Kick-off: myoelectric hand to order

We want to offer a myoelectric prosthetic hand, driven by the wearer's own forearm muscles, to people for whom a clinic's hand costs too much. Each is made for one wearer; I expect five a year. Material and bought parts should stay under €800 a hand.

We are a small 3D-printing workshop. There is no money for tooling that serves a single shape, and one technician builds and repairs each hand with hand tools.

The first wearer has lost the left hand. The forearm is 240 mm round at its widest, and the limb ends 65 mm from the crease of the elbow, which must stay free to bend.

To match the other arm:
- limb's end to longest fingertip: 360 mm at most
- heel of the hand to fingertip: 180 mm at most
- width over the knuckles and the opposed thumb: 85 mm at most
- mass with everything that is worn: 750 g at most

What it must do:
- pinch a 10 mm pen with 3 N for as long as the wearer likes, and with 6 N for a second
- carry 0.3 kg hung on the index fingertip
- close within half a second
- close the other fingers round uneven objects, each stopping where it touches
- survive a 10 N sideways knock on a fingertip

The other hand sets the wrist: palm down, thumb up or palm up, and bent at least 25 degrees toward the palm or 40 degrees back. Each setting must hold by itself, against 2 N m of twist and 3 N m of bending.

It should run five hours between charges. It charges without being opened, from a charger to IEC 60601-1, and a charger must never have a path to the wearer's skin while the hand is working.

Use is indoors and dry, but the wearer sweats into the part that holds the limb, and rinses it.

The designer's answer:

**What the loads ask of the fingers**

The hung weight governs. The index's middle joint curls along with its knuckle, so the pad moves as if on a longer finger: the effective lever is 125 mm straight, 107 mm in the pinch and 67 mm in the fist. 0.3 kg on the straight finger asks 2.94 N × 0.125 m = 0.37 N m at the knuckle. A held pinch of 3 N asks 0.32 N m. The wrist sees 3 N m, far more than the fingers produce, so it needs a positive lock.

**Three motors, and only one of them strong**

A motor in every digit costs too much. A single motor can't pinch a pen while the other fingers stay open. I use three hobby servos: a 1.2 N m standard one for the index, a 0.18 N m micro one for the other three fingers, and a second micro one to swing the thumb. Precision gearmotors with encoders would break the €800 aim; a servo brings its gears, driver and position sensor with it.

A second large servo for the three fingers would grip much harder. On the 6 mm crank it would put 1.2 / 0.006 = 200 N into the linkage instead of 30 N, which means metal linkage. Two large servos at stall also draw 3.2 A, more than the 3 A converter gives. The second one would be 20 mm thick, where the palm has 17 mm. I accept a light grasp there.

Servos in the forearm would need tendons through a wrist that turns 180 degrees and bends 75. They stay in the hand. The large one lies across the palm: 42 mm with its pinion, which leaves room for the thumb's bay and the walls inside 85 mm.

**Index: gears, because direct drive falls short**

For endurance I load the servo to a quarter of stall. Directly on the knuckle that is 0.30 N m, short of 0.37. A 17-tooth pinion on a 24-tooth sector, with a tenth lost, gives 0.38 N m held and 1.52 N m at stall. In the pinch that is 3.5 N held, 7 N at half stall and 14 N at stall.

Under the hung weight, 0.38 N m would leave almost nothing for the finger's own weight. So when a load pushes the finger back, the controller lets the servo hold a third of stall, 0.38 × 4 / 3 = 0.51 N m. That puts 0.9 W into its winding instead of 0.5. Without the gears a third would give only 0.40 N m.

Tooth force at stall is 1.2 / 0.0085 = 141 N. On teeth 4 mm wide at module 1 that is 141 / (4 × 1 × 0.30) = 118 MPa. Printed resin breaks at about 45, so both gears are metal: brass C260 on stainless 304, hobbed. The pinion's spline is wire-cut, since a broach would serve this shape alone. The link that curls the middle joint carries an estimated 180 N in the fist. On its 2 × 1.5 mm section that is 60 MPa, so it is laser-cut stainless too.

The root turns on two 3 × 8 × 3 ball bearings. The tip is sprung and gives 10 degrees, so the pad settles flat.

**Three staggered knuckles on one rod**

The knuckles sit at different heights. Crank and levers all have a radius of 6 mm, so one rigid cross member moves without turning, like a coupling rod. Two levers take its pins in short slots, so that it doesn't bind.

Each lever carries its finger through a compression spring. A finger that touches stops, and the others go on for up to 16 degrees. The springs then take 27 N mm each, 81 in all, within the servo's rated 90. A link in each finger curls the end piece 90 degrees while the knuckle turns 90.

Each of these fingertips has a silicone pad, and the palm has two. The three fingers press with about 0.9 N in all. At an estimated friction of 0.3, bare resin would hold 2 × 0.9 × 0.3 = 0.5 N; silicone, at 0.8, holds 1.4 N. A full can weighs 3.4 N. So the instructions tell the wearer to keep hot drinks and full cans in the other hand, unless a test with a full can shows that the index makes up the rest.

**A thumb that doesn't load its motor**

The thumb swings about an axis along the hand, and the pinch pushes along that same axis, so the small servo sees almost none of it. The force goes into a stop: 14 N × 23 mm = 322 N mm about the thumb's hinge. The servo sits inside the thumb's base and swings with it. Once the thumb has swung aside, its end piece can fold 30 degrees against a spring if it is knocked.

**Wrist: teeth instead of friction**

A friction joint of 15 mm mean radius would need 3000 / (0.2 × 15) = 1000 N of clamping, and plastic creeps under that. Two push-buttons work toothed locks instead, with three locked settings for turning and three for bending. The bend tooth carries 3000 / 16.7 = 180 N. Teeth and slots taper 8 degrees a side, so a spring seats them. The bend axis lies inside the heel, 12.5 mm above the wrist block, which keeps the hand short.

**Holding a short limb, and keeping sweat out**

The cup is 77 mm across inside. Its rim is low at the crease of the elbow, and two wings close in above the elbow's bones. Three dry electrodes sit over the extensor muscles, each on an O-ring; their wires pass through silicone seals, and a 3 mm hole drains the cup. The space between limb and wrist takes the battery.

**Materials at five a year**

No mould pays. Palm, wrist block, fingers and thumb are printed in resin, which gives clean pivots once reamed. The printed holes guide drill and reamer, which saves the jigs. Socket, levers, the three fingers' links, crank, cross member, spindle and rotor are nylon PA12 printed from powder, which is tougher. The printed structure is most of the mass; aluminium of the same shape would more than double it and break the 750 g limit. The palm's two covers and the thumb's cap are printed rim down, so that the supports stand inside. Pins, screws and bearings are standard.

**Supply and leads**

The 7.2 V, 2 Ah pack holds 14.4 Wh; at an estimated mean of 2.5 W that lasts 5.8 hours. A two-pole changeover switch connects the pack either to the hand or to the charging socket, never both. The supply and signal leads run outside the wrist in loops, because the locks fill its middle. They have plugs at both ends and lift out of the seams with their grommets. An elastic knitted sleeve, about 175 mm long and 10 g, is drawn over them from the forearm to the heel of the hand, so that they catch on no pan. The wrist's buttons are pressed through it, and it is pushed toward the hand to reach the switch and the charging socket. The model that follows leaves the sleeve out.

**Building and repairing it**

Electrodes, amplifier board and battery go into the socket first, then wrist, palm frame, servos, thumb, three fingers, index, palm cover, control board and back cover. No pivot pin is glued: each is lightly pressed, locked by a screw or shut in, and can be pushed out again. The index comes off once the palm's two covers, the anchor pin and the shaft are out.

**Check against the brief**

- Material and parts under €800: not costed. Hobby servos, printed pieces and standard hardware serve it, but the whole parts list, with the gears and other work bought outside, has to be priced before release.
- No tooling for a single shape: met. There are no moulds, the pinion's spline is wire-cut, and the printed holes guide drill and reamer.
- One technician with hand tools: met for building and repair, which take reaming, tapping, soldering and screwing.
- Cup for 240 mm: met on paper, 242 mm inside; comfort to be tested. Elbow free: the rim ends about 60 mm from the limb's end, short of the crease at 65; how far the elbow bends between the wings has to be tried on the wearer.
- Limb to fingertip: met, 324 mm. Heel to fingertip: met, 164 mm. Width: met, 75 mm.
- Mass: about 660 g by estimate with the sleeve, to be weighed.
- Pinch: 6 N for a second is met by calculation, with 7 N. For 3 N the torque is there, 3.5 N, but not yet proof that it lasts as long as the wearer likes: the controller rests the servos at 50 °C, so the heat of 0.5 W in the vented palm has to be worked out and measured.
- 0.3 kg on the index: to be tested for the servo's heat. With the finger straight it is 0.51 against 0.37 N m, which leaves room for the finger's own weight.
- Closing time: 90 / 212 = 0.42 s for the index, unloaded; to be tested under load.
- Fingers that stop where they touch: met, within 16 degrees of give.
- Side knock: 10 N at 73 mm, over lugs 8.3 mm apart, puts 20 MPa on the narrower knuckle lug, of the resin's 45. The other joints are to be tested.
- Wrist settings: met, 90 degrees either way, 30 toward the palm and 45 back. Holding 2 N m of twist is to be tested. Holding 3 N m of bending is missed: the wrist block's ears reach an estimated 36 of the resin's 45 MPa, and 45 / 36 = 1.25 is too thin a margin.
- Five hours: 5.8 by estimate, to be tested.
- Charging: met for the closed case and the skin; the socket is reached from outside, and the switch separates both poles. The charger itself, 8.4 V and 1 A to IEC 60601-1, isn't in the parts list yet and has to be chosen.
- Sweat and rinsing: missed at the battery bay, whose door, switch, charging socket's seat, lead outlet and collar joint have no seal. The cup is sealed and drained, to be tested.

These weak spots remain. The three fingers hold only about 0.3 N each, so they steady a grasp and carry no bag; a full can is beyond a sure hold. The wrist keeps about 2 degrees of play in rotation and is not for leaning on. The cross member runs close to the nylon's strength at stall, which stays open (point 3). The battery door has no seal, so rain is out. The outside leads can snag when their sleeve is off, and no fingertip feels its force.

Still missing from the model that follows, and holding up its release:

1. Wrist: make the ears of steel, and size the whole wrist for a wearer who leans on it to rise and would fall. The load of leaning has to be set first, then the teeth, the pivot, the spindle and the ears' hold in the block beside the locks. It costs mass, and 750 - 660 = 90 g are left.
2. Battery bay: seal the door, the switch, the charging socket's seat, the lead outlet and the collar joint, or rinsing water can short the pack. What has to be worked out is a seal that the door presses all round, past its tongue and the lead outlet. Until then the wearer wipes the cup with a damp cloth instead of rinsing it.
3. Cross member: work out the stress in its leg and forks at stall, and thicken them or make the piece of metal where the margin is thin.

design.py (build123d, millimetres) builds the pieces and their assembly, and ends with product, the parts list, where each made piece names the folder of its shop programs. Its other words: bodies: what moves as one, the first standing still; joins: how the copies of a body hold; joints: a tree, each at 0 in the pose drawn; stops: copies that meet at the end of a range; loops: pins that close a linkage; couples: gears, screws, belts and cables; springs: their two ends; cables: drawn only; order: each copy with the way it comes from, and how far; show: about six seconds of the product at work; stands: false if it is held, hung or bolted down; mounted: what a wall, door or bench holds; along: threaded on before the wire is fixed; in_place: wound, tied or threaded where it sits; yearly: how many are made in a year; spec: the ratings, loads, sizes and flows of such a product; drives: what moves each axis; tools: tool points with their payload. Part 1 of 4:

FILE: design.py
"""Myoelectric left hand: three servos, link-driven fingers, a locking wrist and a forearm socket.

Hand coordinates: z runs from the collar's lower edge to the fingers, x from the thumb to the little finger, and the palm looks along -y.
A finger's pieces lie along z from their own joint. Angles about x count from z toward the palm.
"""

import functools
import math
from bisect import bisect
from collections import namedtuple
from itertools import accumulate

from build123d import *


LEAN, YAW, HEIGHT = 28, 30, 210.2
FINGER_POSE, INDEX_POSE, THUMB_POSE = 22, 38, 35
FLEXION, SWING = 90, 90

# Fits and fasteners
GAP = 0.25                                  # between printed faces that slide
WALL = 2
PIN, PIN_PRESS, PIN_SEAT, PIN_FREE, PIN_ACCESS = 2, 1.97, 2.03, 2.1, 2.4      # dowel pins: a light press, a slip fit where they are shut in or locked, a running fit
PIN_CLOSE = 2.05                            # the running fit of the three fingers, whose arms are short
SHAFT, SHAFT_PRESS, SHAFT_SEAT, SHAFT_FREE = 3, 2.97, 3.03, 3.1
Screw = namedtuple("Screw", "d pilot clear head")
SMALL, LARGE = Screw(2, 1.6, 2.3, 4.3), Screw(2.6, 2.1, 2.9, 5.4)      # tapping screws; head: the counterbore
SetScrew = namedtuple("SetScrew", "d pitch length")                    # ISO 4026; its hole is printed at the core size, then tapped
KNUCKLE_SCREW, SHAFT_SCREW = SetScrew(2, 0.4, 5), SetScrew(3, 0.5, 8)
BOSS, DOWEL_D, DOWEL_H = 5.4, 3.8, 0.8      # screw bosses, and the spigots on them that locate a cover
BEARING_D, BEARING_W, BEARING_SEAT, BEARING_LIP = 8, 3, 8.03, 6.6     # bearing MR83 ZZ, bonded

# Servos: the output stands on the origin, the long end of the case points along -y
Servo = namedtuple("Servo", "length width deck top nose tabs tab_z tab holes hole_d spline spline_h teeth screw hub")
MICRO = Servo(22.3, 11.8, 22.3, 26.3, 5.9, 32, 16, 2.5, [(0, -14), (0, 14)], 2.3, 4.8, 3, 21, 2, 7)
STANDARD = Servo(40, 20, 34, 36.5, 10, 54, 27, 2.5, [(x, y) for y in (-24, 24) for x in (-5, 5)], 3, 5.8, 4, 25, 3, 8.4)
HORN_LIFT, HORN_ROOF, HORN_ARM, HORN_WIDTH, HORN_COVER = 0.3, 0.6, 1.6, 4.4, 1.6
MICRO_ARM, LEAD_BOSS = 8, (6, 4, 4)         # the large servo's lead leaves its end face through a boss, 2.3 above the bottom
MICRO_LEAD = (0, MICRO.nose - MICRO.length, 3)      # where a micro servo's flat lead of 3 x 1 leaves its tail
SERVO_PLAY = 0.3

# Socket
# Radius and height. A wearer's cup is drawn over a scan of the limb; this one is round, for a forearm of 240 girth
SOCKET_ROWS = [(23.6, 0), (26.9, -40), (29.4, -68), (35.5, -110), (39, -137), (42, -165), (43, -190), (40, -208), (34, -235)]
SOCKET_WALL, SPIGOT_D, SPIGOT_BORE, SPIGOT_H, SPIGOT_FOOT = 4.5, 42, 32, 16.5, 5       # the collar stands on the shoulder round the spigot
SPIGOT_PLAY, SPIGOT_KEY = 0.15, (5, 3)      # a side; width and depth of the notch that clocks the collar
BULKHEAD, DRAIN_D = (-110, -107), 3         # floor of the limb's cup, and the hole by which air, sweat and rinsing water leave it on the palm's side
# The rim, as x and z: low inside the elbow, which lies on the thumb's side, with two wings that close in above the elbow's bones and so hold the arm on.
# With the elbow bent, the wrist's three locks then give palm down, thumb up and palm up
TRIM, RIM_R = [(-46, -168), (-31, -173), (-22, -190), (-17, -213), (-4, -228), (9, -224), (19, -211), (32, -203), (46, -202)], 1.5
DOOR_Z, DOOR_Y, DOOR_SCREW = (-97, -17), 14.5, (0, -92.5)
POD_AT, POD_LEAN = (38.6, -134), 7          # the electrodes' place, over the extensor muscles below the outer wing; the next sizes count from there, y out of the wall
POD_Z, POD_HALF, POD_Y, POD_WALL, POD_CORNER = (-31, 35), 12, 5.6, 1.6, 6
POD_SCREWS, POD_BOSS_Y = (-26, 24.5), 2.4
PANEL_Y, PANEL_Z, PANEL_HALF, ELECTRODES = (-5.2, -2.2), (-19.5, 19.5), 7, (12, 0, -12)
ELECTRODE_D, ELECTRODE_H, ELECTRODE_STUD = 9, 2.5, 7                      # the domes stand 3 proud, and the flesh presses on them
RING_BORE, RING_CORD, RING_SEAT = 3, 1.5, (7, 1.15)                       # O-ring under each dome, squeezed by 23 %
# Each electrode's wire enters the battery bay through a silicone seal in a bore of its own
WIRE_SEALS, SEAL_Y, SEAL_BORE, SEAL_CORE, SEAL_LIPS, SEAL_D, ELECTRODE_WIRE = [(x, 30) for x in (5, 0, -5)], (-5.4, 0), 3.45, 3, (1.2, 2.6, 4), 3.9, 1
BATTERY, BATTERY_Y, BATTERY_Z = (37, 19, 52), 4.5, -46        # 2S pack of 18500 cells
CRADLE_Z, CRADLE_X, RIB = (-30, -62), 13, 2.5
FOAM, FOAM_SQUEEZE = (14, 4, 30), 1.2
CELL_GAP, LINER_T, LINER_WIDTH, LINER_END_Y, END_PAD = 1, 1.5, 8, -5.5, 32        # foam keeps the pack off its cradle
SWITCH_AT, SWITCH_BODY, SWITCH_BEZEL = (28.5, 4, -86), (19, 12.7, 11), (21, 15, 2)
SWITCH_TAB, SWITCH_THROWS, SWITCH_POLES = (0.8, 2.8, 4), {"charger": -7, "pack": 0, "hand": 7}, {"plus": 3, "minus": -3}       # its six tabs
CHARGE_AT, CHARGE_D, CHARGE_PITCH, CHARGE_L, CHARGE_NUT = (-28.5, 0, -88), 10, 0.75, 6, (13, 2.5)      # M8 socket for an 8.4 V charger
CHARGE_FLANGE, CHARGE_TAIL, CHARGE_POLES = (12, 2), 3.5, [(-1.7, -1), (-1.1, 1.5), (1.1, 1.5), (1.7, -1)]
CHARGE_THREAD, CHARGE_CAP = (8, 1, 3.5), (10, 2.5)      # the coupling's thread: diameter, pitch and the cap's reach; the cap's head
SOCKET_GROMMET = (-25, DOOR_Y, -82)         # in the door's seam, so that the lead lifts out with its plug
GROMMET_D, GROMMET_RIM, GROMMET_LIP, GROMMET_BORE = 5.6, 7.6, 1, 3.6
TIE_BORE, TIE_WIDTH, TIE_T, TIE_HEAD = 2.9, 2.5, 1, (4.4, 3.4)      # behind each grommet, it takes the pull off the leads

# Collar
COLLAR_D, COLLAR_H, COLLAR_PLATE, COLLAR_LIP, COLLAR_STEP, COLLAR_GROOVE_Z = 50, 22, 5, 47, 1.5, 18.5
COLLAR_SCREW_Z, COLLAR_SCREW_ANGLES, COLLAR_SPOT = 12, (217, 337, 97), 0.6      # 3 N m of bend tips it about the shoulder: 57 N and 9 MPa at the far screw

# Wrist
WRIST_ROWS = [(21.4, 22.2), (22.3, 44.5), (19.5, 50.5)]       # radius and height
WRIST_SEAM_X, WRIST_SCREWS, WRIST_SCREW_SEAT, WRIST_RECESS = -10, [(-16, 35.4), (16, 35.4)], 1.8, 5.2
BUTTON_Z, BUTTON_D, BUTTON_TIP, BUTTON_BOSS = 40, 7.5, 29, (16, 10.5, 17, 25)      # boss: two diameters, from x, to x
LOCK_BODY, LOCK_SHOULDER, LOCK_TOOTH, LOCK_TRAVEL, LOCK_POCKET = 8, 17, 4, 4.5, 4
LOCK_Y, LOCK_SPRING_Y = (-4, 9.5), 5.5      # the spring lies beside the teeth, which stand on solid shanks
WEDGE, WEDGE_ROOM, WRIST_PLAY = 8, 0.5, 0.1     # teeth and slots taper, so the spring seats them without play; shanks and neck are sanded to fit
LOCK_SPRING_D, LOCK_SPRING_WIRE, LOCK_SPRING_COILS, LOCK_SPRING_FREE = 5, 0.55, 11, 21.5
NECK_D, NECK_PILOT, CROWN_D, CROWN_Z, CROWN_SLOT, CROWN_DEPTH = 18, 1, 27, (26.4, 35.6), 6.4, 2.8
SPINDLE_SCREW_R, SPINDLE_FLAT = 5.2, 7.5
TURN_RANGE, TURN_STEP, STOP_R, STOP_Z, STOP_PIN = 90, 90, 17.5, 19.5, 10
BEND_Z, BEND_RANGE, BEND_STEPS, HEEL_R = 63, (-45, 30), (-45, 0, 30), 12.2
EAR_R, EAR_FOOT, EAR_X, EAR_FILLET = 5, 7, (5.5, 9), 3        # the whole hand hangs on the two ears, so their flanks run round into the block
ROTOR_R, ROTOR_ROOT, ROTOR_HALF, ROTOR_WEB, ROTOR_SLOT, ROTOR_MARGIN = 18, 15, 5.25, 1.3, 18.4, 22   # slot and margin in degrees; the margin leaves a full tooth beyond each end slot
TONGUE, TONGUE_Z, ROTOR_SCREWS = (6, 11), (68.4, 75.4), [(0, 66.8), (0, 72.6)]

# Palm. Rows: z, x from, x to, y from, y to, fullness
FRONT_Y, DECK_Y, BACK_Y = -8, -5.3, 7.5
PALM_ROWS = [(z, x0, x1, FRONT_Y, y1, 3.2) for z, x0, x1, y1 in [
    (50.5, -12, 16, 9), (56, -17, 23, 13), (61, -20, 27.5, 17), (70, -24, 32.5, 21), (78, -31, 34.5, 22.5), (87, -36, 35.7, 23), (105, -35, 36, 23),
    (122, -34.5, 36, 22.5), (130, -33, 34, 20), (135, -28, 30, 17), (141, -20, 22, 11), (146, -14, 10, 4)]]
COVER_ROWS = [(z, x0, x1, y0, FRONT_Y, n) for z, x0, x1, y0, n in [
    (52, -16, 17.5, -15, 3), (56, -20, 22.5, -19.5, 3), (61, -21, 27, -23, 3), (67, -18.3, 30.5, -24.6, 3), (73, -15.3, 33, -25, 3.2), (80, -13.9, 34.3, -25, 3.6), (87, -13.3, 35.2, -24, 3.5),
    (104, -13.3, 35.9, -24, 3.6), (114, -15.5, 35.5, -23, 3.4), (124, -15.7, 33.5, -21.5, 3.4), (139, -15.7, 26, -19.5, 3.6)]]
COVER_WALL = 1.8
HEEL_RISE, HEEL_OUTLINE = 1.2, [(-40, 45), (21, 45), (21, 82), (-11, 82), (-40, 58)]       # the raised heel, seen from the front
LOBE_ROWS = [(59.5, -26, -17, -7, 3, 3), (61, -29, -16, -8, 5, 3), (67, -31, -16, -8, 6, 3), (73, -29, -16, -8, 5, 3), (79, -29, -16, -8, 4, 3)]      # the thumb-side corner of the heel
PALM_PANEL, PANEL_DEPTH = ((-4, 17.5), (86, 119.5)), 0.4        # the sunk field in the middle of the palm
CREASE, CREASE_WIDTH, CREASE_DEPTH = [(4, 104), (9.4, 87), (12.6, 65)], 0.9, 0.3      # the line that runs down the palm and over the heel
HEEL_BEVEL = [(-21.1, 60), (-26.9, 68)]     # the band along the heel's lower edge, seen from the side
PANEL_WALL, PANEL_MARGINS = 2.8, (1, 7)     # the wall behind it, which runs on under the heel
SCALLOP, SCALLOP_R = (10, 122.5), 7         # where the cover's edge sweeps down to the little finger
HEEL_BLOCK_X, CLAMP_X, CLAMP_Y, CLAMP_Z = 12, (-9.4, 11), (-10, 13.5), 62        # the block round the rotor, and its thick walls
RISER_Y, TREAD, KNUCKLE_ROOM = (1, 3), 2.2, 8.1
THUMB_BAY_X, THUMB_BAY_Y, THUMB_BAY_Z = -13.3, 0.5, 80
COVER_SCREWS = [(-15.5, 64), (26, 69), (31.5, 99), (-12, 129.5)]
BACK_SCREWS, BACK_SEAT_Y = [(-30.5, 90), (30.5, 88), (6, 133), (15, 64)], 10.5
BAY_SCREW, BAY_BOSS_Y = (-24.5, 79), -4.5   # the cover's fifth screw, whose hole shows in the thumb's bay
DECK_WINDOW = ((18, 28.5), (76, 114))
PALM_GROMMET, THUMB_LEAD_HOLE = (-23.6, BACK_Y, 71.5), (-15, 108.5)
BUTTONS, BUTTON_SEAT_Y = [(x, 110) for x in (-8, 1, 10)], 20.4
CAP_D, CAP_FLANGE, CAP_PIP, CAP_TOP_Y, CAP_PLAY = 5, (7.4, 1), 3, 22.4, 0.4  # the play keeps the cover from holding a switch down
DISH_D, DISH_Y = 8.6, (21.7, 23.1)          # the caps lie below the cover's crown, each in a dish for the fingertip
VENT, VENT_AT, VENT_PITCH, VENTS = (10, 1.6), (26.5, 107), 4, 7           # slots by which the servos' warm air leaves; it comes in at the thumb's bay and the knuckles
THUMB_KEY, THUMB_KEY_AT, THUMB_KEY_STEM = (8, 8, 4.5), (-30, 3.5, 105.7), (3.8, 1)       # the black square switch that swings the thumb
KEY_BODY, KEY_H, KEY_STEM, KEY_TRAVEL = 5.2, (0.9, 1.5), 2, 0.25          # SKQG tact switch

# Fingers
KNUCKLE_Y, FINGER_PITCH = -7, 17.5
KNUCKLES = {name: (-7 + k * FINGER_PITCH, KNUCKLE_Y, z) for k, (name, z) in enumerate([("middle", 146), ("ring", 139.5), ("little", 128)])}
ROOT_L, ROOT_R, FORK_R = 30, 7.5, 6
FORK_POINT, INDEX_FORK_POINT, FORK_POINT_R = 6, 3, 2.2        # how far the fork's rear corner reaches past the middle joint, and its rounding
ROOT_ROWS = [(-8, 16, 15), (7, 16, 15), (16, 15.2, 14), (26, 14.2, 13.4), (37, 13.6, 12.4)]       # z, width, thickness
ROOT_CORNER, ROOT_ROOM, ROOT_FLOOR, FORK_ROOM = 2.7, 6.1, 5.3, 4.7
WEB_Z, PAD_Z, PAD_SEAM = (8.5, 28), (11, 23.5), -4.2
PAD_CORNERS, PAD_PLAY, PAD_BOSS_Z = (3.2, 1), 0.15, 12        # the cover's seat lies where the grip pulls on the cheeks, so its two corners are round
PAD_BOSS_X, PAD_BOSS_Y, PAD_BOSS_BEVEL, PAD_SCREW, PAD_SCREW_SEAT = (1.25, 5.8), 0.8, (2.1, 3.1), (-1.8, 20.2), 7.25
TONGUE_R, TONGUE_HALF = 5.4, 4.45
OVERBEND, HORN_Y = 2, (4.6, 8.4)            # past straight, a knuckle meets the horn on its lug, and at twice that angle a middle joint its heel
HEEL_TOOTH_R, HEEL_TOOTH_ANGLE, HEEL_TOOTH_FOOT = 3.5, -105, 21
END_ROWS = [(-6, -4.6, 4.6, -5.6, 5.6, 4), (4, -4.7, 4.7, -6, 5.4, 3.6), (12, -4.9, 4.9, -6.6, 4.2, 3), (20, -4.9, 4.9, -5.8, 4, 2.6), (27, -5.1, 5.1, -7.4, 3.8, 2.4),
            (33, -5, 5, -9.2, 1.6, 2.3), (38, -4.4, 4.4, -9.9, -0.8, 2.2), (41, -3.2, 3.2, -9.4, -3, 2.1), (42.6, -1.2, 1.2, -7.8, -5.2, 2)]
MIDDLE_END_ROWS = [*END_ROWS[:3], (19, -5, 5, -6, 4, 2.6), (25, -5.3, 5.3, -9, 3, 2.4), (30, -5.4, 5.4, -12, 0.4, 2.3), (34, -4.8, 4.8, -13.2, -2.6, 2.2), (36.8, -3.5, 3.5, -12.6, -5.4, 2.1), (38.3, -1.3, 1.3, -10.8, -8, 2)]
END_SCOOP = [(-3.8, 12.6), (-4.4, 18), (-9, 26)]              # the hollow behind the pad
LINK_HALF, LINK_WIDTH, INDEX_LINK_WIDTH, LINK_BOW, EYE_R = 1, 2.7, 2, 0.9, 2.2
Linkage = namedtuple("Linkage", "anchor pin open")       # radius and angle from the knuckle and from the middle joint; that joint's angle with the finger straight
# The index's link stays 30 degrees or more from a dead point: its middle joint curls steadily to 90, and the pad's lever is 125 straight, 107 in the pinch and 67 in the fist
FINGER_LINK, INDEX_LINK = Linkage((4.5, -45), (4.5, 45), 0), Linkage((7.5, 102), (7.3, -148), -9)
INDEX_EYE_R, INDEX_CHEEK_R = 2.3, 2.6       # the link's eyes, and the cheeks beside them
LUG_X, SIDE_LUG_X, LUG_R = (1.25, 5.85), (-5.85, -3.7), 3.2         # the knuckle pin lies in two lugs
NOSE_ANGLE, NOSE_L, NOSE_HALF = 105, 6.5, 2.3       # on the wide lug, it guides the cross member and holds the screw that locks the pin
LEVER_X, LEVER_SLOT, LEVER_NECK = (-3.45, -1.2), 0.6, (2, 11.6)
SPRING_AT, SPRING_SEAT_Y, PIP_D, PIP_Y, GIVE = (-3.6, 14), 3.8, 3, 0.5, 16        # the lever gives so many degrees, until its pip meets the cover's
# 13 N mm at rest and 27 at the stop: all three give fully within the servo's rated 90
FINGER_SPRING_D, FINGER_SPRING_WIRE, FINGER_SPRING_COILS, FINGER_SPRING_FREE = 4, 0.3, 6, 12.5
Winding = namedtuple("Winding", "r wire pitch turns")
# A spring on each middle joint curls it with 7 N mm straight and 2 closed. That outweighs the end piece in every pose, and the whole finger until it is over half closed, so the pins stay on one flank.
# Its legs lie in the root and in the end piece; the preload is what is left in the fist, in degrees
JOINT_WINDING, JOINT_COIL_X, JOINT_COIL_LEGS, JOINT_COIL_ANGLES, JOINT_COIL_PRELOAD = Winding(1.4, 0.4, 0.41, 9), 1.9, (5.5, 4.2), (-100, -70), 40
CRANK_R, CRANK_PHASE, ARM_X = 6, 45, (-1, 2.6)                # crank and levers are alike, so the cross member stays upright
FORK_X, FORK_SLOT, FORK_STEPS = (-5.6, 1), 5.2, (6.5, 9.2, 10.8, 12)        # an arm's fork, and where it narrows below the pin
FINGER_SERVO = (-8, -11.3, 101)
CRANK_X, CRANK_HUB, CRANK_EYE, CRANK_COVER, HORN_CLOCK = (18.6, 24.9), 4.8, 3.5, 1.2, 60      # the horn's arm lies beside the pin, which goes right through
LEG_X, LEG_EYE, LEG_KNEE, LEG_TOP = (25.2, 28.4), 2.9, (0.3, 8), 13         # the knee leaves a driver room for the servo's screw
LEG_GUSSET = 6                              # the middle finger's load bends the leg sideways, so a gusset ties it to the beam, clear of the crank
GUIDE_X, GUIDE_Z, GUIDE_LEAD = LEG_X[1] + 2 * GAP, (95, 106), (1.5, 4)      # a pad in the palm cover keeps the leg on the crank's pin; its lead-in
BEAM_Y = (-3.4, 0.6)                        # from the levers' pins
BEAM_TOPS, BEAM_UNDERSIDE = (26.5, 15.7), [(-8, 23), (0, 17.5), (12.6, 16), (18.5, 10.6), (20, 9.5)]
GUSSET = 2.5                                # at the middle arm

# Index
INDEX_KNUCKLE, INDEX_SERVO = (-26.5, KNUCKLE_Y, 123), (17.3, 5, 106.4)
MODULE, SECTOR_TEETH, PINION_TEETH, BACKLASH, SECTOR_SPAN, TOOTH_FILLET = 1, 24, 17, 0.1, (-4.4, 3.4), 0.3
DRUM_R, DRUM_ROOM, DRUM_HALF, DRUM_INNER, DRUM_ANGLES, RIM_END = 12.5, 10.5, 9.35, 5.75, (48, 115), 103
DRUM_GROOVE, DRUM_GROOVE_D = (12.7, 94), 1.2      # across the drum, above its lower rim
GEAR_X, GEAR_HUB, GEAR_KEY, GEAR_RELIEF = (2.35, DRUM_HALF - BEARING_W), 4.7, (8.4, 10.5), 5.6      # the sector is the shoulder of one bearing
GEAR_SCREW_Z, GEAR_SCREW_X, PINION_T, PINION_COLLAR = 7.7, 7.75, 5, (7.5, 0.7)
INDEX_LUG_X, INDEX_LUG_R, INDEX_LUG_Z = (-5.5, 2.1), 3.6, (115.5, 127.5)
INDEX_LINK_X, LINK_SLOT_X = (-1.6, -0.1), (-1.8, 0.1)         # the link lies in a slot at either end, with 2 of its pin or more in each cheek
INDEX_SHAFT_L, SHAFT_BOSS_X, SHAFT_SCREW_X = 28, -12.6, -28.2       # the shaft goes through a boss of the palm's wall, and a set screw locks it
PRY_SLOT = (8.5, 3.6)                       # in the deck: a screwdriver pushes the shaft's end 4.7 along it, and pliers take the other end
BRIDGE = (2.8, 5.2)                         # inner corner of the bridge between the root's cheeks
MIDDLE_L, MIDDLE_SET, MIDDLE_NOSE, MIDDLE_HALF, MIDDLE_EDGE = 17.3, -INDEX_LINK.open, 3.8, 3.1, 0.8
KNOB, KNOB_R = (20, INDEX_LINK.pin[1]), 3.4 # the lever on the back of the middle piece: length and angle
SHELF_Y, SHELF_Z = (-2.6, 3), (11.5, 15.5)  # its stop in the root
TIP_ROWS = [(-13.4, -2.6, 2.6, 3, 7.2, 2.2), (-12, -4.7, 4.7, 0.8, 8.6, 2.8), (-9, -5.6, 5.6, -0.6, 9.2, 3.4), (-6, -5.8, 5.8, -3, 8.2, 3.5), (-2, -5.8, 5.8, -6.4, 6.6, 3.5), (3, -5.8, 5.8, -6.4, 5, 3.5),
            (11, -5.6, 5.6, -6.4, 3.2, 2.8), (19, -5.8, 5.8, -9.8, 0.4, 2.6), (26, -5.6, 5.6, -12.6, -4.2, 2.5), (29.5, -4.4, 4.4, -12.8, -7, 2.3), (31.4, -1.8, 1.8, -11.8, -9.4, 2)]
TIP_WIDTH = 10.8                            # over its flat flanks
TIP_SET, TIP_GIVE, TIP_HEEL_Z, TAIL_Y, TIP_SPRING_Z, TIP_SPRING_SEAT = 8, 10, -1.5, 5.8, -8.5, -0.6
TIP_SPRING_D, TIP_SPRING_WIRE, TIP_SPRING_COILS, TIP_SPRING_FREE = 3.4, 0.45, 5, 7.4

# Thumb: its base lies about the swing axis at the hand's heights, its end piece along z from the hinge
THUMB_AXIS, THUMB_SERVO_Z, THUMB_HINGE = (-27, -18.5), 78.7, (-27.5, 94)
BASE_HALF, BASE_SEAM, BASE_REAR, BASE_Z, BASE_NOSE = 8, -2.6, 12.6, (77.2, 105.6), 7.5
BASE_SHOULDER, BASE_CHIN, CHIN_R, THUMB_FOLD = -35, 122, 11.5, 30
BASE_SCREWS, BASE_SCREW_SEAT = [(-32.3, 85.6), (9.2, 101.5)], -6
BASE_WINDOW = [(-2, 96), (-5.5, 100), (-10, 97.5), (-15, 99), (-15, 102.6), (-2, 102.6)]
BASE_SKIRT = [(7.5, 92), (0, 87.5), (-11.5, 83.5), (-27, 81), (-36, 81.5)]       # the cover's lower edge, under which the servo shows
# The servo's lead lies in a channel that is open to the seam: out of the tail, round the tab and up through the top
LEAD_CHANNEL = [(MICRO_LEAD[1], THUMB_SERVO_Z + MICRO_LEAD[2]), (-19.6, 83), (-21.3, 87), (-22.1, 92.5), (-22, 97.6), (-20, 100.9), (-16.6, 102.2), (-13.8, 103.6), (-12.4, 106.4)]
CHANNEL_WIDTH, CHANNEL_X = 1.8, 1.9
LEDGE_R, FOOT_Z, FOOT_R, PIVOT_BOSS_Z = 6.5, (69, 75.2), 4, 75.5
LEDGE_WEB = [(-5.5, 106), (-5.5, 110.2), (-3.4, 110.2), (-3.4, 116), (1.2, 116), (1.2, 99.7)]     # ties the upper ledge to the index's lug
LEDGE_GUSSET = (-19, 97)                    # and to the deck
PIVOT_THREAD, PIVOT_PITCH, PIVOT_L, PIVOT_DOG = 3, 0.5, 8, 1.75       # ISO 4028 set screw, whose dog point is the lower pivot
THUMB_ROWS = [(-8, -11, 11, -10, 9, 3.4), (2, -11.5, 11.5, -11, 9.6, 3.2), (12, -11.6, 11.6, -11, 9.8, 2.8), (24, -11, 11, -9.6, 9, 2.6), (34, -10, 10, -7.6, 8, 2.5),
              (41, -8.6, 8.6, -5.6, 7.2, 2.4), (45.5, -6, 6, -3, 6, 2.2), (47.5, -2.4, 2.4, 0, 4, 2)]
THUMB_SEAM, THUMB_CHEEK, THUMB_SCREWS, THUMB_SCREW_SEAT, THUMB_ROOM = -3, 7, (17, 29), 2.6, (10.5, 37)
NAIL, NAIL_Z, NAIL_DEPTH = (13, 28), 27.5, 0.3    # the long, nail-like facet on the cap
CAP_END = (8.5, 8.6)                        # middle and height of the ellipse that ends the cap
THUMB_WINDING = Winding(2.6, 0.6, 0.62, 2)  # the hinge's spring
THUMB_COIL_LEGS, THUMB_COIL_ANGLES, THUMB_COIL_PRELOAD = (7.5, 10.5), (195, THUMB_POSE - 14), 26        # in the base and in the end piece
GRIP_D, GRIP_T, GRIP_SEAT = 8, 1.5, 1       # silicone pads, sunk into the two faces that pinch
# The same pads line the three fingers and the palm. On an end piece: the middle of the pad's face, as y and z, and its lean; in the palm: x and z, and the seats' floor
END_GRIP, MIDDLE_END_GRIP, END_GRIP_LEAN = (-9, 32), (-12.7, 31.6), 105
PALM_GRIPS, PALM_GRIP_Y = [(1, 97), (12.8, 97)], -22.6

# Pen
PEN_D, PEN_AT, PEN_X = 10, (-69, 136.3), (-100, 45)
PEN_ROWS = [(0, 0), (2.4, 0), (2.8, 0.6), (2.8, 8), (3.8, 8.2), (PEN_D / 2, 14), (PEN_D / 2, 84), (4.8, 84.4), (PEN_D / 2, 90), (4.6, 128), (4.2, 128.4), (3.6, 134), (1.2, 142), (0.5, 145), (0, 145)]
PEN_CLIP = [(11, 3), (13, 6.4), (24, 7.8), (48, 7.6), (55, 6.6), (54, 5.6), (50, 5.2), (46, 6.4), (24, 6.6), (21, 3)]

# Boards and plugs
BOARD_T = 1.2
CONTROL_Y, CONTROL_OUTLINE = 15.5, [(-7, 70), (17.5, 70), (22.8, 76), (24, 84), (24, 120), (20, 124), (-14, 124), (-14, 100), (-23.4, 96.2), (-23.4, 83), (-14, 77)]
CONTROL_SCREWS, SHORT_POST_Y = [(0, 73.6), (14, 73.6), (0, 120.4), (19, 120.6)], 2       # the last post stands on the little finger's step
PLUG_X, SERVO_PLUGS = 20.7, {"thumb": 92.5, "fingers": 101.5, "index": 110.5}
AMPLIFIER_Y, AMPLIFIER_X, AMPLIFIER_Z = -13, 12.5, (-96, -28.5)
AMPLIFIER_SCREWS = [(x, z) for z in (-32, -92.5) for x in (-9, 9)]
Jst = namedtuple("Jst", "pitch end width high plug_high row")         # row: from the socket's middle to its pins
XH, PH = Jst(2.5, 4.9, 5.75, 7, 9.8, 0.5), Jst(2, 3.9, 4.5, 6, 8, 0.5)
# Series, poles, x, z, and the way in which the poles count. No two plugs on a board are alike.
CONTROL_PLUGS = {"converter": (XH, 3, PLUG_X, 82.5, (0, 0, 1)), "arm": (XH, 4, -20.2, 89.5, (0, 0, -1)), "thumb switch": (PH, 2, 6.8, 120.6, (1, 0, 0))}
AMPLIFIER_PLUGS = {"battery": (XH, 2, 7.6, -77, (-1, 0, 0)), "switch": (XH, 5, 4, -84.5, (-1, 0, 0)), "hand": (XH, 4, -5.6, -77, (1, 0, 0)), "electrodes": (PH, 3, -7.8, -85, (0, 0, -1))}
HEADER_PITCH, HEADER_H, HEADER_PIN, HEADER_POST, SERVO_PLUG_H, PLUG_GRIP = 2.54, 2.5, 6, 0.64, 14, 0.04       # servo header and plug
CONVERTER, CONVERTER_AT, CONVERTER_HOLES = (32, 16), (7, -18, 74.5), [(-13, -3), (13, -3)]
TERMINAL_X, TERMINALS = 14.5, (1.8, 4.3, 6.8)                 # the converter's pads: inlet, outlet, ground

CUT, KEEP = Mode.SUBTRACT, Mode.INTERSECT
FAR = 200
ALL = (-FAR, FAR)
X, Y, Z = Vector(1, 0, 0), Vector(0, 1, 0), Vector(0, 0, 1)


def turn(r, angle, about=(0, 0)):
    """The point (y, z) that lies r from about, turned from z toward the palm."""
    return about[0] - r * math.sin(math.radians(angle)), about[1] + r * math.cos(math.radians(angle))


def link_length(linkage):
    return math.dist(turn(*linkage.anchor), turned(linkage.pin, linkage.open, (0, ROOT_L)))


def turned(polar, angle, about=(0, 0)):
    return turn(polar[0], polar[1] + angle, about)


def coupled(flex, linkage):
    """The angle of a middle joint at that flexion of its knuckle."""
    (r, phase), (y, z) = linkage.pin, turned(linkage.anchor, -flex, (0, -ROOT_L))
    reach = math.hypot(y, z)
    spread = math.degrees(math.acos((r * r + reach * reach - link_length(linkage) ** 2) / (2 * r * reach)))
    return (math.degrees(math.atan2(-y, z)) - math.copysign(spread, phase) - phase + 180) % 360 - 180


# Sizes that follow
FINGER_CURL, INDEX_CURL = coupled(FINGER_POSE, FINGER_LINK), coupled(INDEX_POSE, INDEX_LINK)
PINION_X = (INDEX_SERVO[0] - STANDARD.top - HORN_LIFT - PINION_T, INDEX_SERVO[0] - STANDARD.top - HORN_LIFT)
MESH_ANGLE = 180 + math.degrees(math.atan2(INDEX_SERVO[1] - KNUCKLE_Y, INDEX_KNUCKLE[2] - INDEX_SERVO[2]))
SHAFT_SCREW_Y = KNUCKLE_Y + SHAFT / 2 + SHAFT_SCREW.length
WRIST_TOP = WRIST_ROWS[-1][1]
EAR_LEAN = math.degrees(math.asin((EAR_FOOT - EAR_R) / (BEND_Z - WRIST_TOP + 1)))
EAR_FLANK = (turn(EAR_R, 90 - EAR_LEAN, (0, BEND_Z))[1] - WRIST_TOP) / math.cos(math.radians(EAR_LEAN))
LEDGE_Z = (BASE_Z[1] + 0.4, THUMB_SERVO_Z + MICRO.top + MICRO.spline_h + HORN_ROOF + HORN_COVER)
BEND_TOOTH_X, TURN_TOOTH_X = ROTOR_HALF - ROTOR_WEB - LOCK_TOOTH, LOCK_TOOTH - CROWN_D / 2
LOCK_SPRING_X = (TURN_TOOTH_X - LOCK_POCKET, BEND_TOOTH_X + LOCK_POCKET)
DOOR_FACE_Y = BATTERY_Y + BATTERY[1] / 2 + FOAM[1] - FOAM_SQUEEZE


# Features

def about(middle, size):
    return middle - size / 2, middle + size / 2


def block(x, y, z, mode=Mode.ADD):
    """A box between two values of x, of y and of z."""
    with Locations((sum(x) / 2, sum(y) / 2, sum(z) / 2)):
        Box(abs(x[1] - x[0]), abs(y[1] - y[0]), abs(z[1] - z[0]), mode=mode)


def point(axis, at, along):
    """The point at that value on the axis "x", "y" or "z"; at gives its other two coordinates."""
    place = list(at)
    place.insert("xyz".index(axis), along)
    return Vector(*place)


def rod(axis, at, d, span, mode=Mode.ADD):
    """A cylinder along the axis, between two values."""
    with Locations(point(axis, at, sum(span) / 2)):
        Cylinder(d / 2, abs(span[1] - span[0]), rotation={"x": (0, 90, 0), "y": (90, 0, 0), "z": (0, 0, 0)}[axis], mode=mode)


def hole(axis, at, d, span=ALL):
    rod(axis, at, d, span, CUT)


def lead_in(axis, at, d, mouth, inward, size=0.3):
    """A chamfer on the mouth of a hole."""
    with Locations(Plane(point(axis, at, mouth), z_dir=point(axis, (0, 0), inward))):
        Cone(d / 2 + size, d / 2 - size, 2 * size, align=(Align.CENTER, Align.CENTER, Align.MIN), mode=CUT)


def pin_hole(at, d, span, axis="x"):
    """A hole for a pin, with a lead-in at both ends."""
    hole(axis, at, d, (span[0] - 0.3, span[1] + 0.3) if d in (PIN_PRESS, PIN_SEAT) else span)
    lead_in(axis, at, d, span[0], 1)
    lead_in(axis, at, d, span[1], -1)


def dowel(at, seam, mode=Mode.ADD):
    """A spigot round a screw, standing on a seam along y; or its seat in the other piece."""
    with Locations(Plane((at[0], seam, at[1]), z_dir=Y)):
        if mode == CUT:
            Cylinder(DOWEL_D / 2 + 0.1, DOWEL_H, align=(Align.CENTER, Align.CENTER, Align.MIN), mode=CUT)
        else:
            Cone(DOWEL_D / 2, DOWEL_D / 2 - 0.3, DOWEL_H, align=(Align.CENTER, Align.CENTER, Align.MIN))


def plate(profile, x, mode=Mode.ADD):
    """A side profile (y, z), extruded between two values of x."""
    extrude(Plane.YZ.offset(x[0]) * profile, x[1] - x[0], dir=X, mode=mode)


def shape(*corners, mode=Mode.ADD):
    """A polygon in a sketch, whichever way round its corners go."""
    area = sum(a[0] * b[1] - a[1] * b[0] for a, b in zip(corners, corners[1:] + corners[:1]))
    Polygon(*corners[::1 if area > 0 else -1], align=None, mode=mode)


def disc(at, r, mode=Mode.ADD):
    with Locations(at):
        Circle(r, mode=mode)


def taper(a, ra, b, rb, mode=Mode.ADD):
    """Two discs in a sketch, and the web between their tangents."""
    heading, lean = math.atan2(b[1] - a[1], b[0] - a[0]), math.acos((ra - rb) / math.dist(a, b))
    rim = lambda c, r, side: (c[0] + r * math.cos(heading + side * lean), c[1] + r * math.sin(heading + side * lean))
    shape(rim(a, ra, 1), rim(a, ra, -1), rim(b, rb, -1), rim(b, rb, 1), mode=mode)
    disc(a, ra, mode)
    disc(b, rb, mode)


def fan(start, end, centre=(0, 0), r=60, mode=Mode.ADD):
    """A wedge in a side profile, between two angles."""
    shape(centre, *(turn(r, start + (end - start) * k / 4, centre) for k in range(5)), mode=mode)


def section(z, x0, x1, y0, y1, n, side):
    """The outline across z. n: 2 an ellipse, 4 nearly square. side: 1 or -1 gives a flat face at y0 or y1."""
    x, half, mid, edges = (x0 + x1) / 2, (x1 - x0) / 2, {0: (y0 + y1) / 2, 1: y0, -1: y1}[side], []
    for high in (y1 - mid, y0 - mid):
        if not high:
            edges.append(Edge.make_line((x0, mid, z), (x1, mid, z)))
            continue
        turns = [k * math.pi / 400 for k in range(401)]
        fine = [Vector(x + half * math.copysign(abs(math.cos(t)) ** (2 / n), math.cos(t)), mid + high * round(math.sin(t), 12) ** (2 / n), z) for t in turns]
        run = [0, *accumulate((b - a).length for a, b in zip(fine, fine[1:]))]
        spots = [(bisect(run, s := run[-1] * k / 12) - 1, s) for k in range(1, 12)]
        points = [fine[0], *(fine[i] + (fine[i + 1] - fine[i]) * ((s - run[i]) / (run[i + 1] - run[i])) for i, s in spots), fine[-1]]
        ways = [Y * math.copysign(run[-1] / 12, way * high) for way in (1, -1)]
        edges.append(Edge.make_spline(points, ways, parameters=list(range(13)), scale=False))
    return Wire(edges)


def even(rows, count=22):
    """Rows at even steps, on curves that pass through the given ones and never overshoot them."""
    steps = [math.hypot(b[0] - a[0], max(abs(v - u) for u, v in zip(a[1:5], b[1:5]))) for a, b in zip(rows, rows[1:])]
    rates = [[(v - u) / h for u, v in zip(a, b)] for a, b, h in zip(rows, rows[1:], steps)]
    slopes = [rates[0], *([2 * p * q / (p + q) if p * q > 0 else 0 for p, q in zip(a, b)] for a, b in zip(rates, rates[1:])), rates[-1]]
    for i in range(count):
        s, k = i * sum(steps) / (count - 1), 0
        while k < len(steps) - 1 and s > steps[k]:
            s, k = s - steps[k], k + 1
        t, h = s / steps[k], steps[k]
        yield [a + (b - a) * t * t * (3 - 2 * t) + h * t * (1 - t) * ((1 - t) * p - t * q) for a, b, p, q in zip(rows[k], rows[k + 1], slopes[k], slopes[k + 1])]


def body(rows, side=0):
    """A smooth solid along z through rows."""
    return Solid.make_loft([section(*row, side) for row in even(rows)])


def inset(rows, wall, side=0):
    """The rows of the room inside a wall. A flat face moves out by 1, so that the room is open there."""
    out = []
    for k, row in enumerate(rows):
        a, b = rows[max(k - 1, 0)], rows[min(k + 1, len(rows) - 1)]
        step = lambda i: wall * math.hypot(1, (b[i] - a[i]) / (b[0] - a[0]))
        out.append((row[0], row[1] + step(1), row[2] - step(2), row[3] + (step(3) if side < 1 else -1), row[4] - (step(4) if side > -1 else -1), row[5]))
    return out


def gear_outline(teeth, phase):
    """Involute teeth, 20 degrees, with rounded roots; one points at the angle phase."""
    pitch, pressure = MODULE * teeth / 2, math.radians(20)
    base, root, tip = pitch * math.cos(pressure), pitch - 1.25 * MODULE, pitch + MODULE
    involute = lambda a: math.tan(a) - a
    half = lambda r: math.degrees((math.pi * MODULE - BACKLASH) / (4 * pitch) + involute(pressure) - involute(math.acos(min(base / r, 1))))
    radii, step = [base + (tip - base) * (k / 4) ** 1.5 for k in range(5)], 360 / teeth
    with BuildSketch() as outline:
        with BuildLine():
            for middle in (phase + k * step for k in range(teeth)):
                for side in (-1, 1):
                    Spline(*(turn(r, middle + side * half(r)) for r in radii))
                    Line(turn(root, middle + side * half(root)), turn(base, middle + side * half(base)))
                Line(turn(tip, middle - half(tip)), turn(tip, middle + half(tip)))
                Line(turn(root, middle + half(root)), turn(root, middle + step - half(root)))
        make_face()
        fillet([v for v in outline.vertices() if math.hypot(v.X, v.Y) < root + 0.01], TOOTH_FILLET)
    return outline.sketch


# Socket and collar

@functools.cache
def socket_skin(wall=0):
    with BuildPart() as skin:
        with BuildSketch(Plane.XZ):
            with BuildLine():
                flank = Spline(*((r - wall, z) for r, z in SOCKET_ROWS))
                Polyline(flank @ 1, (0, SOCKET_ROWS[-1][1]), (0, 0), flank @ 0)
            make_face()
        revolve(axis=Axis.Z)
    return skin.part


def pod_place():
    return Pos(0, *POD_AT) * Rot(POD_LEAN, 0, 0)


def grommet_seat(place):
    """A flat wall in the seam between two pieces, which pinch the grommet."""
    x, at = place[0], place[1:]
    rod("x", at, GROMMET_RIM + 2.6, (x - 0.6, x + WALL))
    hole("x", at, GROMMET_RIM + 0.6, (-FAR, x))
    hole("x", at, GROMMET_RIM + 0.6, (x + WALL, x + WALL + 6))
    hole("x", at, GROMMET_D, (-FAR, x + WALL))


def make_socket():
    with BuildPart() as socket:
        add(socket_skin())
        with BuildPart(mode=CUT):
            add(socket_skin(SOCKET_WALL))
            block(ALL, ALL, BULKHEAD, CUT)
            block(ALL, ALL, (-SPIGOT_FOOT, 1), CUT)
            # cradle and end stops of the battery
            for z in (*CRADLE_Z, *about(BATTERY_Z, BATTERY[2] + RIB + 2 * CELL_GAP)):
                for side in (-1, 1):
                    block((side * CRADLE_X, side * FAR), (-FAR, BATTERY_Y + 3), about(z, RIB), CUT)
            for at in AMPLIFIER_SCREWS:
                rod("y", at, BOSS, (-FAR, AMPLIFIER_Y), CUT)
            block(about(DOOR_SCREW[0], 8), (DOOR_Y + 2, FAR), (DOOR_Z[0] - 4, DOOR_SCREW[1] + 3), CUT)
            # flat walls for the switch and the charging socket
            block((SWITCH_AT[0] - WALL - 1, FAR), about(SWITCH_AT[1], SWITCH_BEZEL[1] + 4), about(SWITCH_AT[2], SWITCH_BEZEL[0] + 4), CUT)
            rod("x", CHARGE_AT[1:], CHARGE_NUT[0] + 8, (-FAR, CHARGE_AT[0] + WALL), CUT)
        # spigot for the collar
        with BuildSketch(Plane.XZ):
            shape((0, 0), (SPIGOT_D / 2, 0), (SPIGOT_D / 2, SPIGOT_H - 1), (SPIGOT_D / 2 - 1, SPIGOT_H), (0, SPIGOT_H))
        revolve(axis=Axis.Z)
        hole("z", (0, 0), SPIGOT_BORE, (-SPIGOT_FOOT, FAR))
        block(about(0, SPIGOT_KEY[0] + 2 * SPIGOT_PLAY), (-FAR, 0), (SPIGOT_H - SPIGOT_KEY[1], FAR), CUT)
        for angle in COLLAR_SCREW_ANGLES:
            with Locations(radial(angle, SPIGOT_D / 2, COLLAR_SCREW_Z)):
                Cylinder(SMALL.pilot / 2, SPIGOT_D - SPIGOT_BORE + 2, mode=CUT)
        # rim at the elbow, and the cup's drain
        with BuildSketch(Plane.XZ):
            with BuildLine():
                rim = Spline(*TRIM)
                Polyline(rim @ 1, (TRIM[-1][0], -2 * FAR), (TRIM[0][0], -2 * FAR), rim @ 0)
            make_face()
        extrude(amount=FAR, both=True, mode=CUT)
        fillet([edge for face in socket.faces().filter_by(GeomType.EXTRUSION) for edge in face.edges() if edge.length > 2 * SOCKET_WALL], RIM_R)
        hole("y", (0, BULKHEAD[0] - DRAIN_D / 2 - 0.1), DRAIN_D, (-FAR, 0))
        # battery bay
        grommet_seat(SOCKET_GROMMET)
        with BuildPart(mode=CUT):
            block(ALL, (DOOR_Y, FAR), DOOR_Z)
            block(about(DOOR_SCREW[0], 8), (DOOR_Y, DOOR_Y + 9), (DOOR_Z[0], DOOR_SCREW[1] + 3), CUT)
        with BuildSketch(Plane.XY.offset(BATTERY_Z)):
            with Locations((0, BATTERY_Y)):
                SlotOverall(BATTERY[0] + 2 * CELL_GAP, BATTERY[1] + 2 * CELL_GAP)
                Rectangle(BATTERY[0] + 2 * GAP, 20, align=(Align.CENTER, Align.MIN))
        extrude(amount=BATTERY[2] / 2 + CELL_GAP, both=True, mode=CUT)
        hole("y", DOOR_SCREW, SMALL.pilot, (0, FAR))
        for at in AMPLIFIER_SCREWS:
            hole("y", at, SMALL.pilot, (AMPLIFIER_Y - 6, AMPLIFIER_Y))
        # a flat in the cup's unbroken wall, with the seats of the electrodes' O-rings; bosses of their cover, and the bores of their wires' seals
        with Locations(pod_place()):
            block((-PANEL_HALF, PANEL_HALF), PANEL_Y, PANEL_Z)
            block((-PANEL_HALF, PANEL_HALF), (PANEL_Y[1], POD_Y), PANEL_Z, CUT)
            for z in ELECTRODES:
                hole("y", (0, z), 3.3, (PANEL_Y[0], POD_Y))
                hole("y", (0, z), RING_SEAT[0], (PANEL_Y[0], PANEL_Y[0] + RING_SEAT[1]))
            for z in POD_SCREWS:
                rod("y", (0, z), BOSS, (-WALL, POD_BOSS_Y))
                hole("y", (0, z), SMALL.pilot, (POD_BOSS_Y - 5.2, POD_BOSS_Y))
            for at in WIRE_SEALS:
                hole("y", at, SEAL_BORE, (SEAL_Y[0] - 0.5, POD_Y))
        # switch and charging socket
        block((SWITCH_AT[0], FAR), about(SWITCH_AT[1], SWITCH_BEZEL[1] + 1), about(SWITCH_AT[2], SWITCH_BEZEL[0] + 1), CUT)
        block((SWITCH_AT[0] - 4, FAR), about(SWITCH_AT[1], SWITCH_BODY[1] + 0.2), about(SWITCH_AT[2], SWITCH_BODY[0] + 0.2), CUT)
        block((SWITCH_AT[0] - 8, SWITCH_AT[0] - WALL), about(SWITCH_AT[1], SWITCH_BODY[1] + 0.2), about(SWITCH_AT[2], SWITCH_BODY[0] + 3), CUT)
        hole("x", CHARGE_AT[1:], CHARGE_NUT[0] + 5, (-FAR, CHARGE_AT[0]))
        hole("x", CHARGE_AT[1:], CHARGE_D + 0.3, (-FAR, CHARGE_AT[0] + WALL))
        hole("x", CHARGE_AT[1:], CHARGE_FLANGE[0] + 3, (CHARGE_AT[0] + WALL, CHARGE_AT[0] + 6))
    return socket.part


def make_battery_door():
    # On the back of the forearm: a tongue at its upper end, a screw at its lower. It is opened for service only
    seat, top = DOOR_Y + 9, DOOR_Z[1]
    with BuildPart() as door:
        add(socket_skin())
        add(socket_skin(SOCKET_WALL), mode=CUT)
        rod("y", DOOR_SCREW, BOSS + 2, (seat, 45))
        add(socket_skin(), mode=KEEP)
        grommet_seat(SOCKET_GROMMET)
        block(ALL, (DOOR_Y, FAR), (DOOR_Z[0] + 3 * GAP, top - GAP), KEEP)
        hole("y", DOOR_SCREW, SMALL.clear)
        hole("y", DOOR_SCREW, SMALL.head, (seat + WALL, FAR))
        block(about(DOOR_SCREW[0], 8 + 2 * GAP), (0, seat), (DOOR_Z[0], DOOR_SCREW[1] + 3 + GAP), CUT)
        # tongue under the socket's wall
        with BuildPart():
            add(socket_skin(1))
            block((-5, 5), (0, FAR), (top - 6, top - 1), KEEP)
            add(socket_skin(SOCKET_WALL + GAP) & Solid.make_box(10, FAR, 8.5, Plane((-5, 0, top - 6))))
            add(socket_skin(SOCKET_WALL + GAP + 1.4), mode=CUT)
        # ribs and a flat for the foam pad
        with BuildPart():
            block(about(0, FOAM[0] + 2), (DOOR_FACE_Y, DOOR_FACE_Y + WALL), about(BATTERY_Z, FOAM[2] + 2))
            for x in about(0, FOAM[0]):
                block(about(x, WALL), (DOOR_FACE_Y, FAR), about(BATTERY_Z, FOAM[2] + 2))
            add(socket_skin(1), mode=KEEP)
    return door.part


def make_electrode_cover():
    # A blister over the electrodes' nuts and wires, outside the cup
    length = POD_Z[1] - POD_Z[0]
    with BuildPart() as cover:
        for wall, mode in ((0, Mode.ADD), (POD_WALL, CUT)):
            with BuildPart(mode=mode) as dome:
                with BuildSketch(Plane.XZ.offset(wall - POD_Y)):
                    with Locations((0, sum(POD_Z) / 2)):
                        RectangleRounded(2 * (POD_HALF - wall), length - 2 * wall, POD_CORNER - wall)
                extrude(amount=2 * POD_Y)
                fillet(dome.edges().group_by(Axis.Y)[-1], 3 - wall)
        for z in POD_SCREWS:
            rod("y", (0, z), BOSS + 1.2, (POD_BOSS_Y, POD_Y - POD_WALL))
            hole("y", (0, z), SMALL.clear)
            hole("y", (0, z), SMALL.head, (POD_BOSS_Y + POD_WALL, FAR))
        add(pod_place().inverse() * socket_skin(-0.15), mode=CUT)
    return cover.part


def radial(angle, r, z):
    """A place on a cylinder about z, looking outward."""
    return Rot(0, 0, angle) * Pos(r, 0, z) * Rot(0, 90, 0)

def spindle_screws():
    return [turn(SPINDLE_SCREW_R, 120 * k) for k in range(3)]


def make_collar():
    r, under = COLLAR_D / 2, COLLAR_H - COLLAR_PLATE
    bore = SPIGOT_D / 2 + SPIGOT_PLAY
    with BuildPart() as collar:
        with BuildSketch(Plane.XZ):
            shape((bore + 0.3, 0), (r - 0.4, 0), (r, 0.4), (r, COLLAR_H - COLLAR_STEP - 0.6), (r - 0.6, COLLAR_H - COLLAR_STEP), (COLLAR_LIP / 2, COLLAR_H - COLLAR_STEP),
                  (COLLAR_LIP / 2 - 0.5, COLLAR_H), (0, COLLAR_H), (0, under), (bore - 1, under), (bore, under - 1), (bore, 0.5))
            disc((r + 0.2, COLLAR_GROOVE_Z), 0.6, CUT)
        revolve(axis=Axis.Z)
        # key for the spigot's notch
        block(about(0, SPIGOT_KEY[0]), (-bore - 1, -SPIGOT_BORE / 2), (under - SPIGOT_KEY[1], under))
        # pilot of the spindle, clocked by a flat
        with BuildPart(mode=CUT):
            rod("z", (0, 0), NECK_D + 0.3, (COLLAR_H - NECK_PILOT, COLLAR_H))
            block(ALL, (-FAR, -SPINDLE_FLAT - 0.15), ALL, CUT)
        for at in spindle_screws():
            hole("z", at, LARGE.clear)
        # track of the stop pin
        with BuildSketch(Plane.XY.offset(STOP_Z - 0.5)):
            track = Edge.make_circle(STOP_R, start_angle=-90 - TURN_RANGE + 0.8, end_angle=-90 + TURN_RANGE - 0.8)
            SlotArc(track, SHAFT + 2 * GAP)
        extrude(amount=COLLAR_PLATE, mode=CUT)
        for angle in COLLAR_SCREW_ANGLES:
            with Locations(radial(angle, r - COLLAR_SPOT, COLLAR_SCREW_Z)):
                Cylinder(SMALL.clear / 2, COLLAR_D - SPIGOT_D, mode=CUT)
                Cylinder(SMALL.head / 2, 2, align=(Align.CENTER, Align.CENTER, Align.MIN), mode=CUT)
    return collar.part


# Wrist

def wrist_skin():
    """The block with its button bosses and the rooms that housing and cap share."""
    with BuildPart() as skin:
        with BuildSketch(Plane.XZ) as outline:
            shape((0, WRIST_ROWS[0][1]), *WRIST_ROWS, (0, WRIST_TOP))
            fillet([v for v in outline.vertices() if v.X > 1 and v.Y > BUTTON_Z], 1.5)
        revolve(axis=Axis.Z)
        wide, narrow, start, end = BUTTON_BOSS
        for angle in (0, 180):
            with Locations(radial(angle, start, BUTTON_Z)):
                Cone(wide / 2, narrow / 2, end - start, align=(Align.CENTER, Align.CENTER, Align.MIN))
        hole("x", (0, BUTTON_Z), BUTTON_D + 2 * GAP)
        block(about(0, 2 * (LOCK_SHOULDER + WEDGE_ROOM)), (LOCK_Y[0] - WRIST_PLAY, LOCK_Y[1] + WRIST_PLAY), about(BUTTON_Z, LOCK_BODY + 2 * GAP), CUT)
        spindle_room()
    return skin.part


def spindle_room():
    hole("z", (0, 0), NECK_D + 2 * WRIST_PLAY, (0, CROWN_Z[1]))
    hole("z", (0, 0), CROWN_D + 2 * GAP, (CROWN_Z[0] - WRIST_PLAY, BUTTON_Z - LOCK_BODY / 2 - GAP))


def spindle_gate(grow, reach):
    """The way by which the spindle enters the housing, and which the cap fills."""
    with BuildPart() as gate:
        block((WRIST_SEAM_X - 1, reach), about(0, NECK_D + 2 * grow), (WRIST_ROWS[0][1], CROWN_Z[0] - WRIST_PLAY))
        if grow > 0:
            block((WRIST_SEAM_X - 1, reach), about(0, CROWN_D + 2 * GAP), (CROWN_Z[0] - WRIST_PLAY, BUTTON_Z - LOCK_BODY / 2 - GAP))
        block((WRIST_SEAM_X - 1, reach), ALL, ALL, KEEP)
    return gate.part


def ear_profile():
    shoulder = turn(EAR_R, 90 - EAR_LEAN, (0, BEND_Z))
    foot = turn(EAR_FLANK, 180 - EAR_LEAN, shoulder)
    flank = [shoulder, foot, (foot[0] - EAR_FILLET, WRIST_TOP), (foot[0] - EAR_FILLET, WRIST_TOP - 1)]
    with BuildSketch() as ear:
        shape(*((side * y, z) for side in (-1, 1) for y, z in flank[::side]))
        fillet(ear.vertices().sort_by_distance((0, WRIST_TOP, 0))[:2], EAR_FILLET)
        disc((0, BEND_Z), EAR_R)
    return ear.sketch


def make_wrist_housing():
    with BuildPart() as housing:
        add(wrist_skin())
        block((WRIST_SEAM_X, FAR), ALL, ALL, KEEP)
        add(spindle_gate(WRIST_PLAY, 0), mode=CUT)
        # ears, the slot for the rotor and the way of the bend lock's tooth
        for side in (-1, 1):
            plate(ear_profile(), sorted(side * x for x in EAR_X))
            pin_hole((0, BEND_Z), SHAFT_FREE, sorted(side * x for x in EAR_X))
        hole("x", (0, BEND_Z), 2 * ROTOR_R + 0.8, (-EAR_X[0], EAR_X[0]))
        block((-FAR, EAR_X[0]), about(0, LOCK_BODY + 2 * GAP), (BUTTON_Z, BEND_Z - ROTOR_ROOT + GAP), CUT)
        hole("z", (0, -STOP_R), SHAFT_SEAT, (0, STOP_Z + STOP_PIN + 1))
        lead_in("z", (0, -STOP_R), SHAFT_SEAT, WRIST_ROWS[0][1], 1)
        for at in WRIST_SCREWS:
            hole("x", at, SMALL.pilot, (WRIST_SEAM_X, WRIST_SEAM_X + 8))
    return housing.part


def make_wrist_cap():
    with BuildPart() as cap:
        add(wrist_skin())
        block((-FAR, WRIST_SEAM_X), ALL, ALL, KEEP)
        add(spindle_gate(0, -5))
        spindle_room()
        for at in WRIST_SCREWS:
            hole("x", at, SMALL.clear)
            hole("x", at, WRIST_RECESS, (-FAR, WRIST_SEAM_X - WRIST_SCREW_SEAT))
    return cap.part


def turn_wedge(x, z):
    """The flanks that the turn lock's tooth shares with a slot of the crown, between two values of x and of z."""
    half = lambda along: CROWN_SLOT / 2 + (along - TURN_TOOTH_X) * math.tan(math.radians(WEDGE))
    with BuildPart() as wedge:
        with BuildSketch(Plane.XY.offset(z[0])):
            shape(*((along, side * half(along)) for side in (-1, 1) for along in x[::side]))
        extrude(amount=z[1] - z[0])
    return wedge.part


def bend_wedge(length):
    """The flanks that the bend lock's tooth shares with a slot of the rotor."""
    with BuildPart() as wedge:
        with BuildSketch(Plane.YZ.offset(BEND_TOOTH_X)):
            shape(*(turn(r, 180 + side * ROTOR_SLOT / 2, (0, BEND_Z)) for side in (-1, 1) for r in (ROTOR_ROOT - 2, ROTOR_R + 3)[::side]))
        extrude(amount=length, taper=WEDGE)
    return wedge.part


def make_wrist_spindle():
    """Stands on the collar. The turn lock's tooth lies in a slot of its crown, or runs free in the groove inside it."""
    floor = CROWN_Z[1] - CROWN_DEPTH
    with BuildPart() as spindle:
        rod("z", (0, 0), NECK_D, (COLLAR_H - NECK_PILOT, CROWN_Z[0]))
        rod("z", (0, 0), CROWN_D, CROWN_Z)
        rims = spindle.edges().filter_by(GeomType.CIRCLE).group_by(Axis.Z)
        chamfer(rims[0] + rims[-1], 0.3)
        block(ALL, (-FAR, -SPINDLE_FLAT), (0, COLLAR_H + 0.2), CUT)
        with BuildSketch(Plane.XY.offset(floor)):
            Circle(-TURN_TOOTH_X)
            Circle(-TURN_TOOTH_X - LOCK_TRAVEL, mode=CUT)
        extrude(amount=CROWN_DEPTH, mode=CUT)
        with PolarLocations(0, 360 // TURN_STEP):
            add(turn_wedge((-CROWN_D / 2 - 1, TURN_TOOTH_X + 1), (floor, CROWN_Z[1])), mode=CUT)
        for at in spindle_screws():
            hole("z", at, LARGE.pilot, (0, floor - 1.5))
    return spindle.part


def lock_slider(inner, side):
    """A button on that side of x, with a flat shank that ends at inner, and a pocket for the spring."""
    with BuildPart() as slider:
        rod("x", (0, BUTTON_Z), BUTTON_D, (side * LOCK_SHOULDER, side * BUTTON_TIP))
        fillet(slider.edges().sort_by(Axis.X)[-(side > 0)], 1.8)
        block((inner, side * LOCK_SHOULDER), LOCK_Y, about(BUTTON_Z, LOCK_BODY))
        hole("x", (LOCK_SPRING_Y, BUTTON_Z), LOCK_SPRING_D + 0.4, (inner, inner + side * LOCK_POCKET))
        lead_in("x", (LOCK_SPRING_Y, BUTTON_Z), LOCK_SPRING_D + 0.4, inner, side)
    return slider.part


def make_bend_lock():
    with BuildPart() as lock:
        add(bend_wedge(LOCK_TOOTH))
        block(ALL, ALL, (0, BEND_Z - ROTOR_ROOT - 0.3), KEEP)
        add(lock_slider(BEND_TOOTH_X, 1))
    return lock.part


def make_turn_lock():
    with BuildPart() as lock:
        add(lock_slider(TURN_TOOTH_X, -1))
        add(turn_wedge((0.4 - CROWN_D / 2, TURN_TOOTH_X), (CROWN_Z[1] - CROWN_DEPTH + 0.3, BUTTON_Z - LOCK_BODY / 2)))
    return lock.part


def rotor_profile(grow=0):
    with BuildSketch() as profile:
        fan(180 - BEND_RANGE[1] - ROTOR_MARGIN, 180 - BEND_RANGE[0] + ROTOR_MARGIN, (0, BEND_Z + 2 * grow))
        disc((0, BEND_Z), ROTOR_R + grow, KEEP)
        half = TONGUE[1] / 2 + grow
        shape((-half, TONGUE_Z[0]), (half, TONGUE_Z[0]), (half, BEND_Z - 8), (-half, BEND_Z - 8))
    return profile.sketch
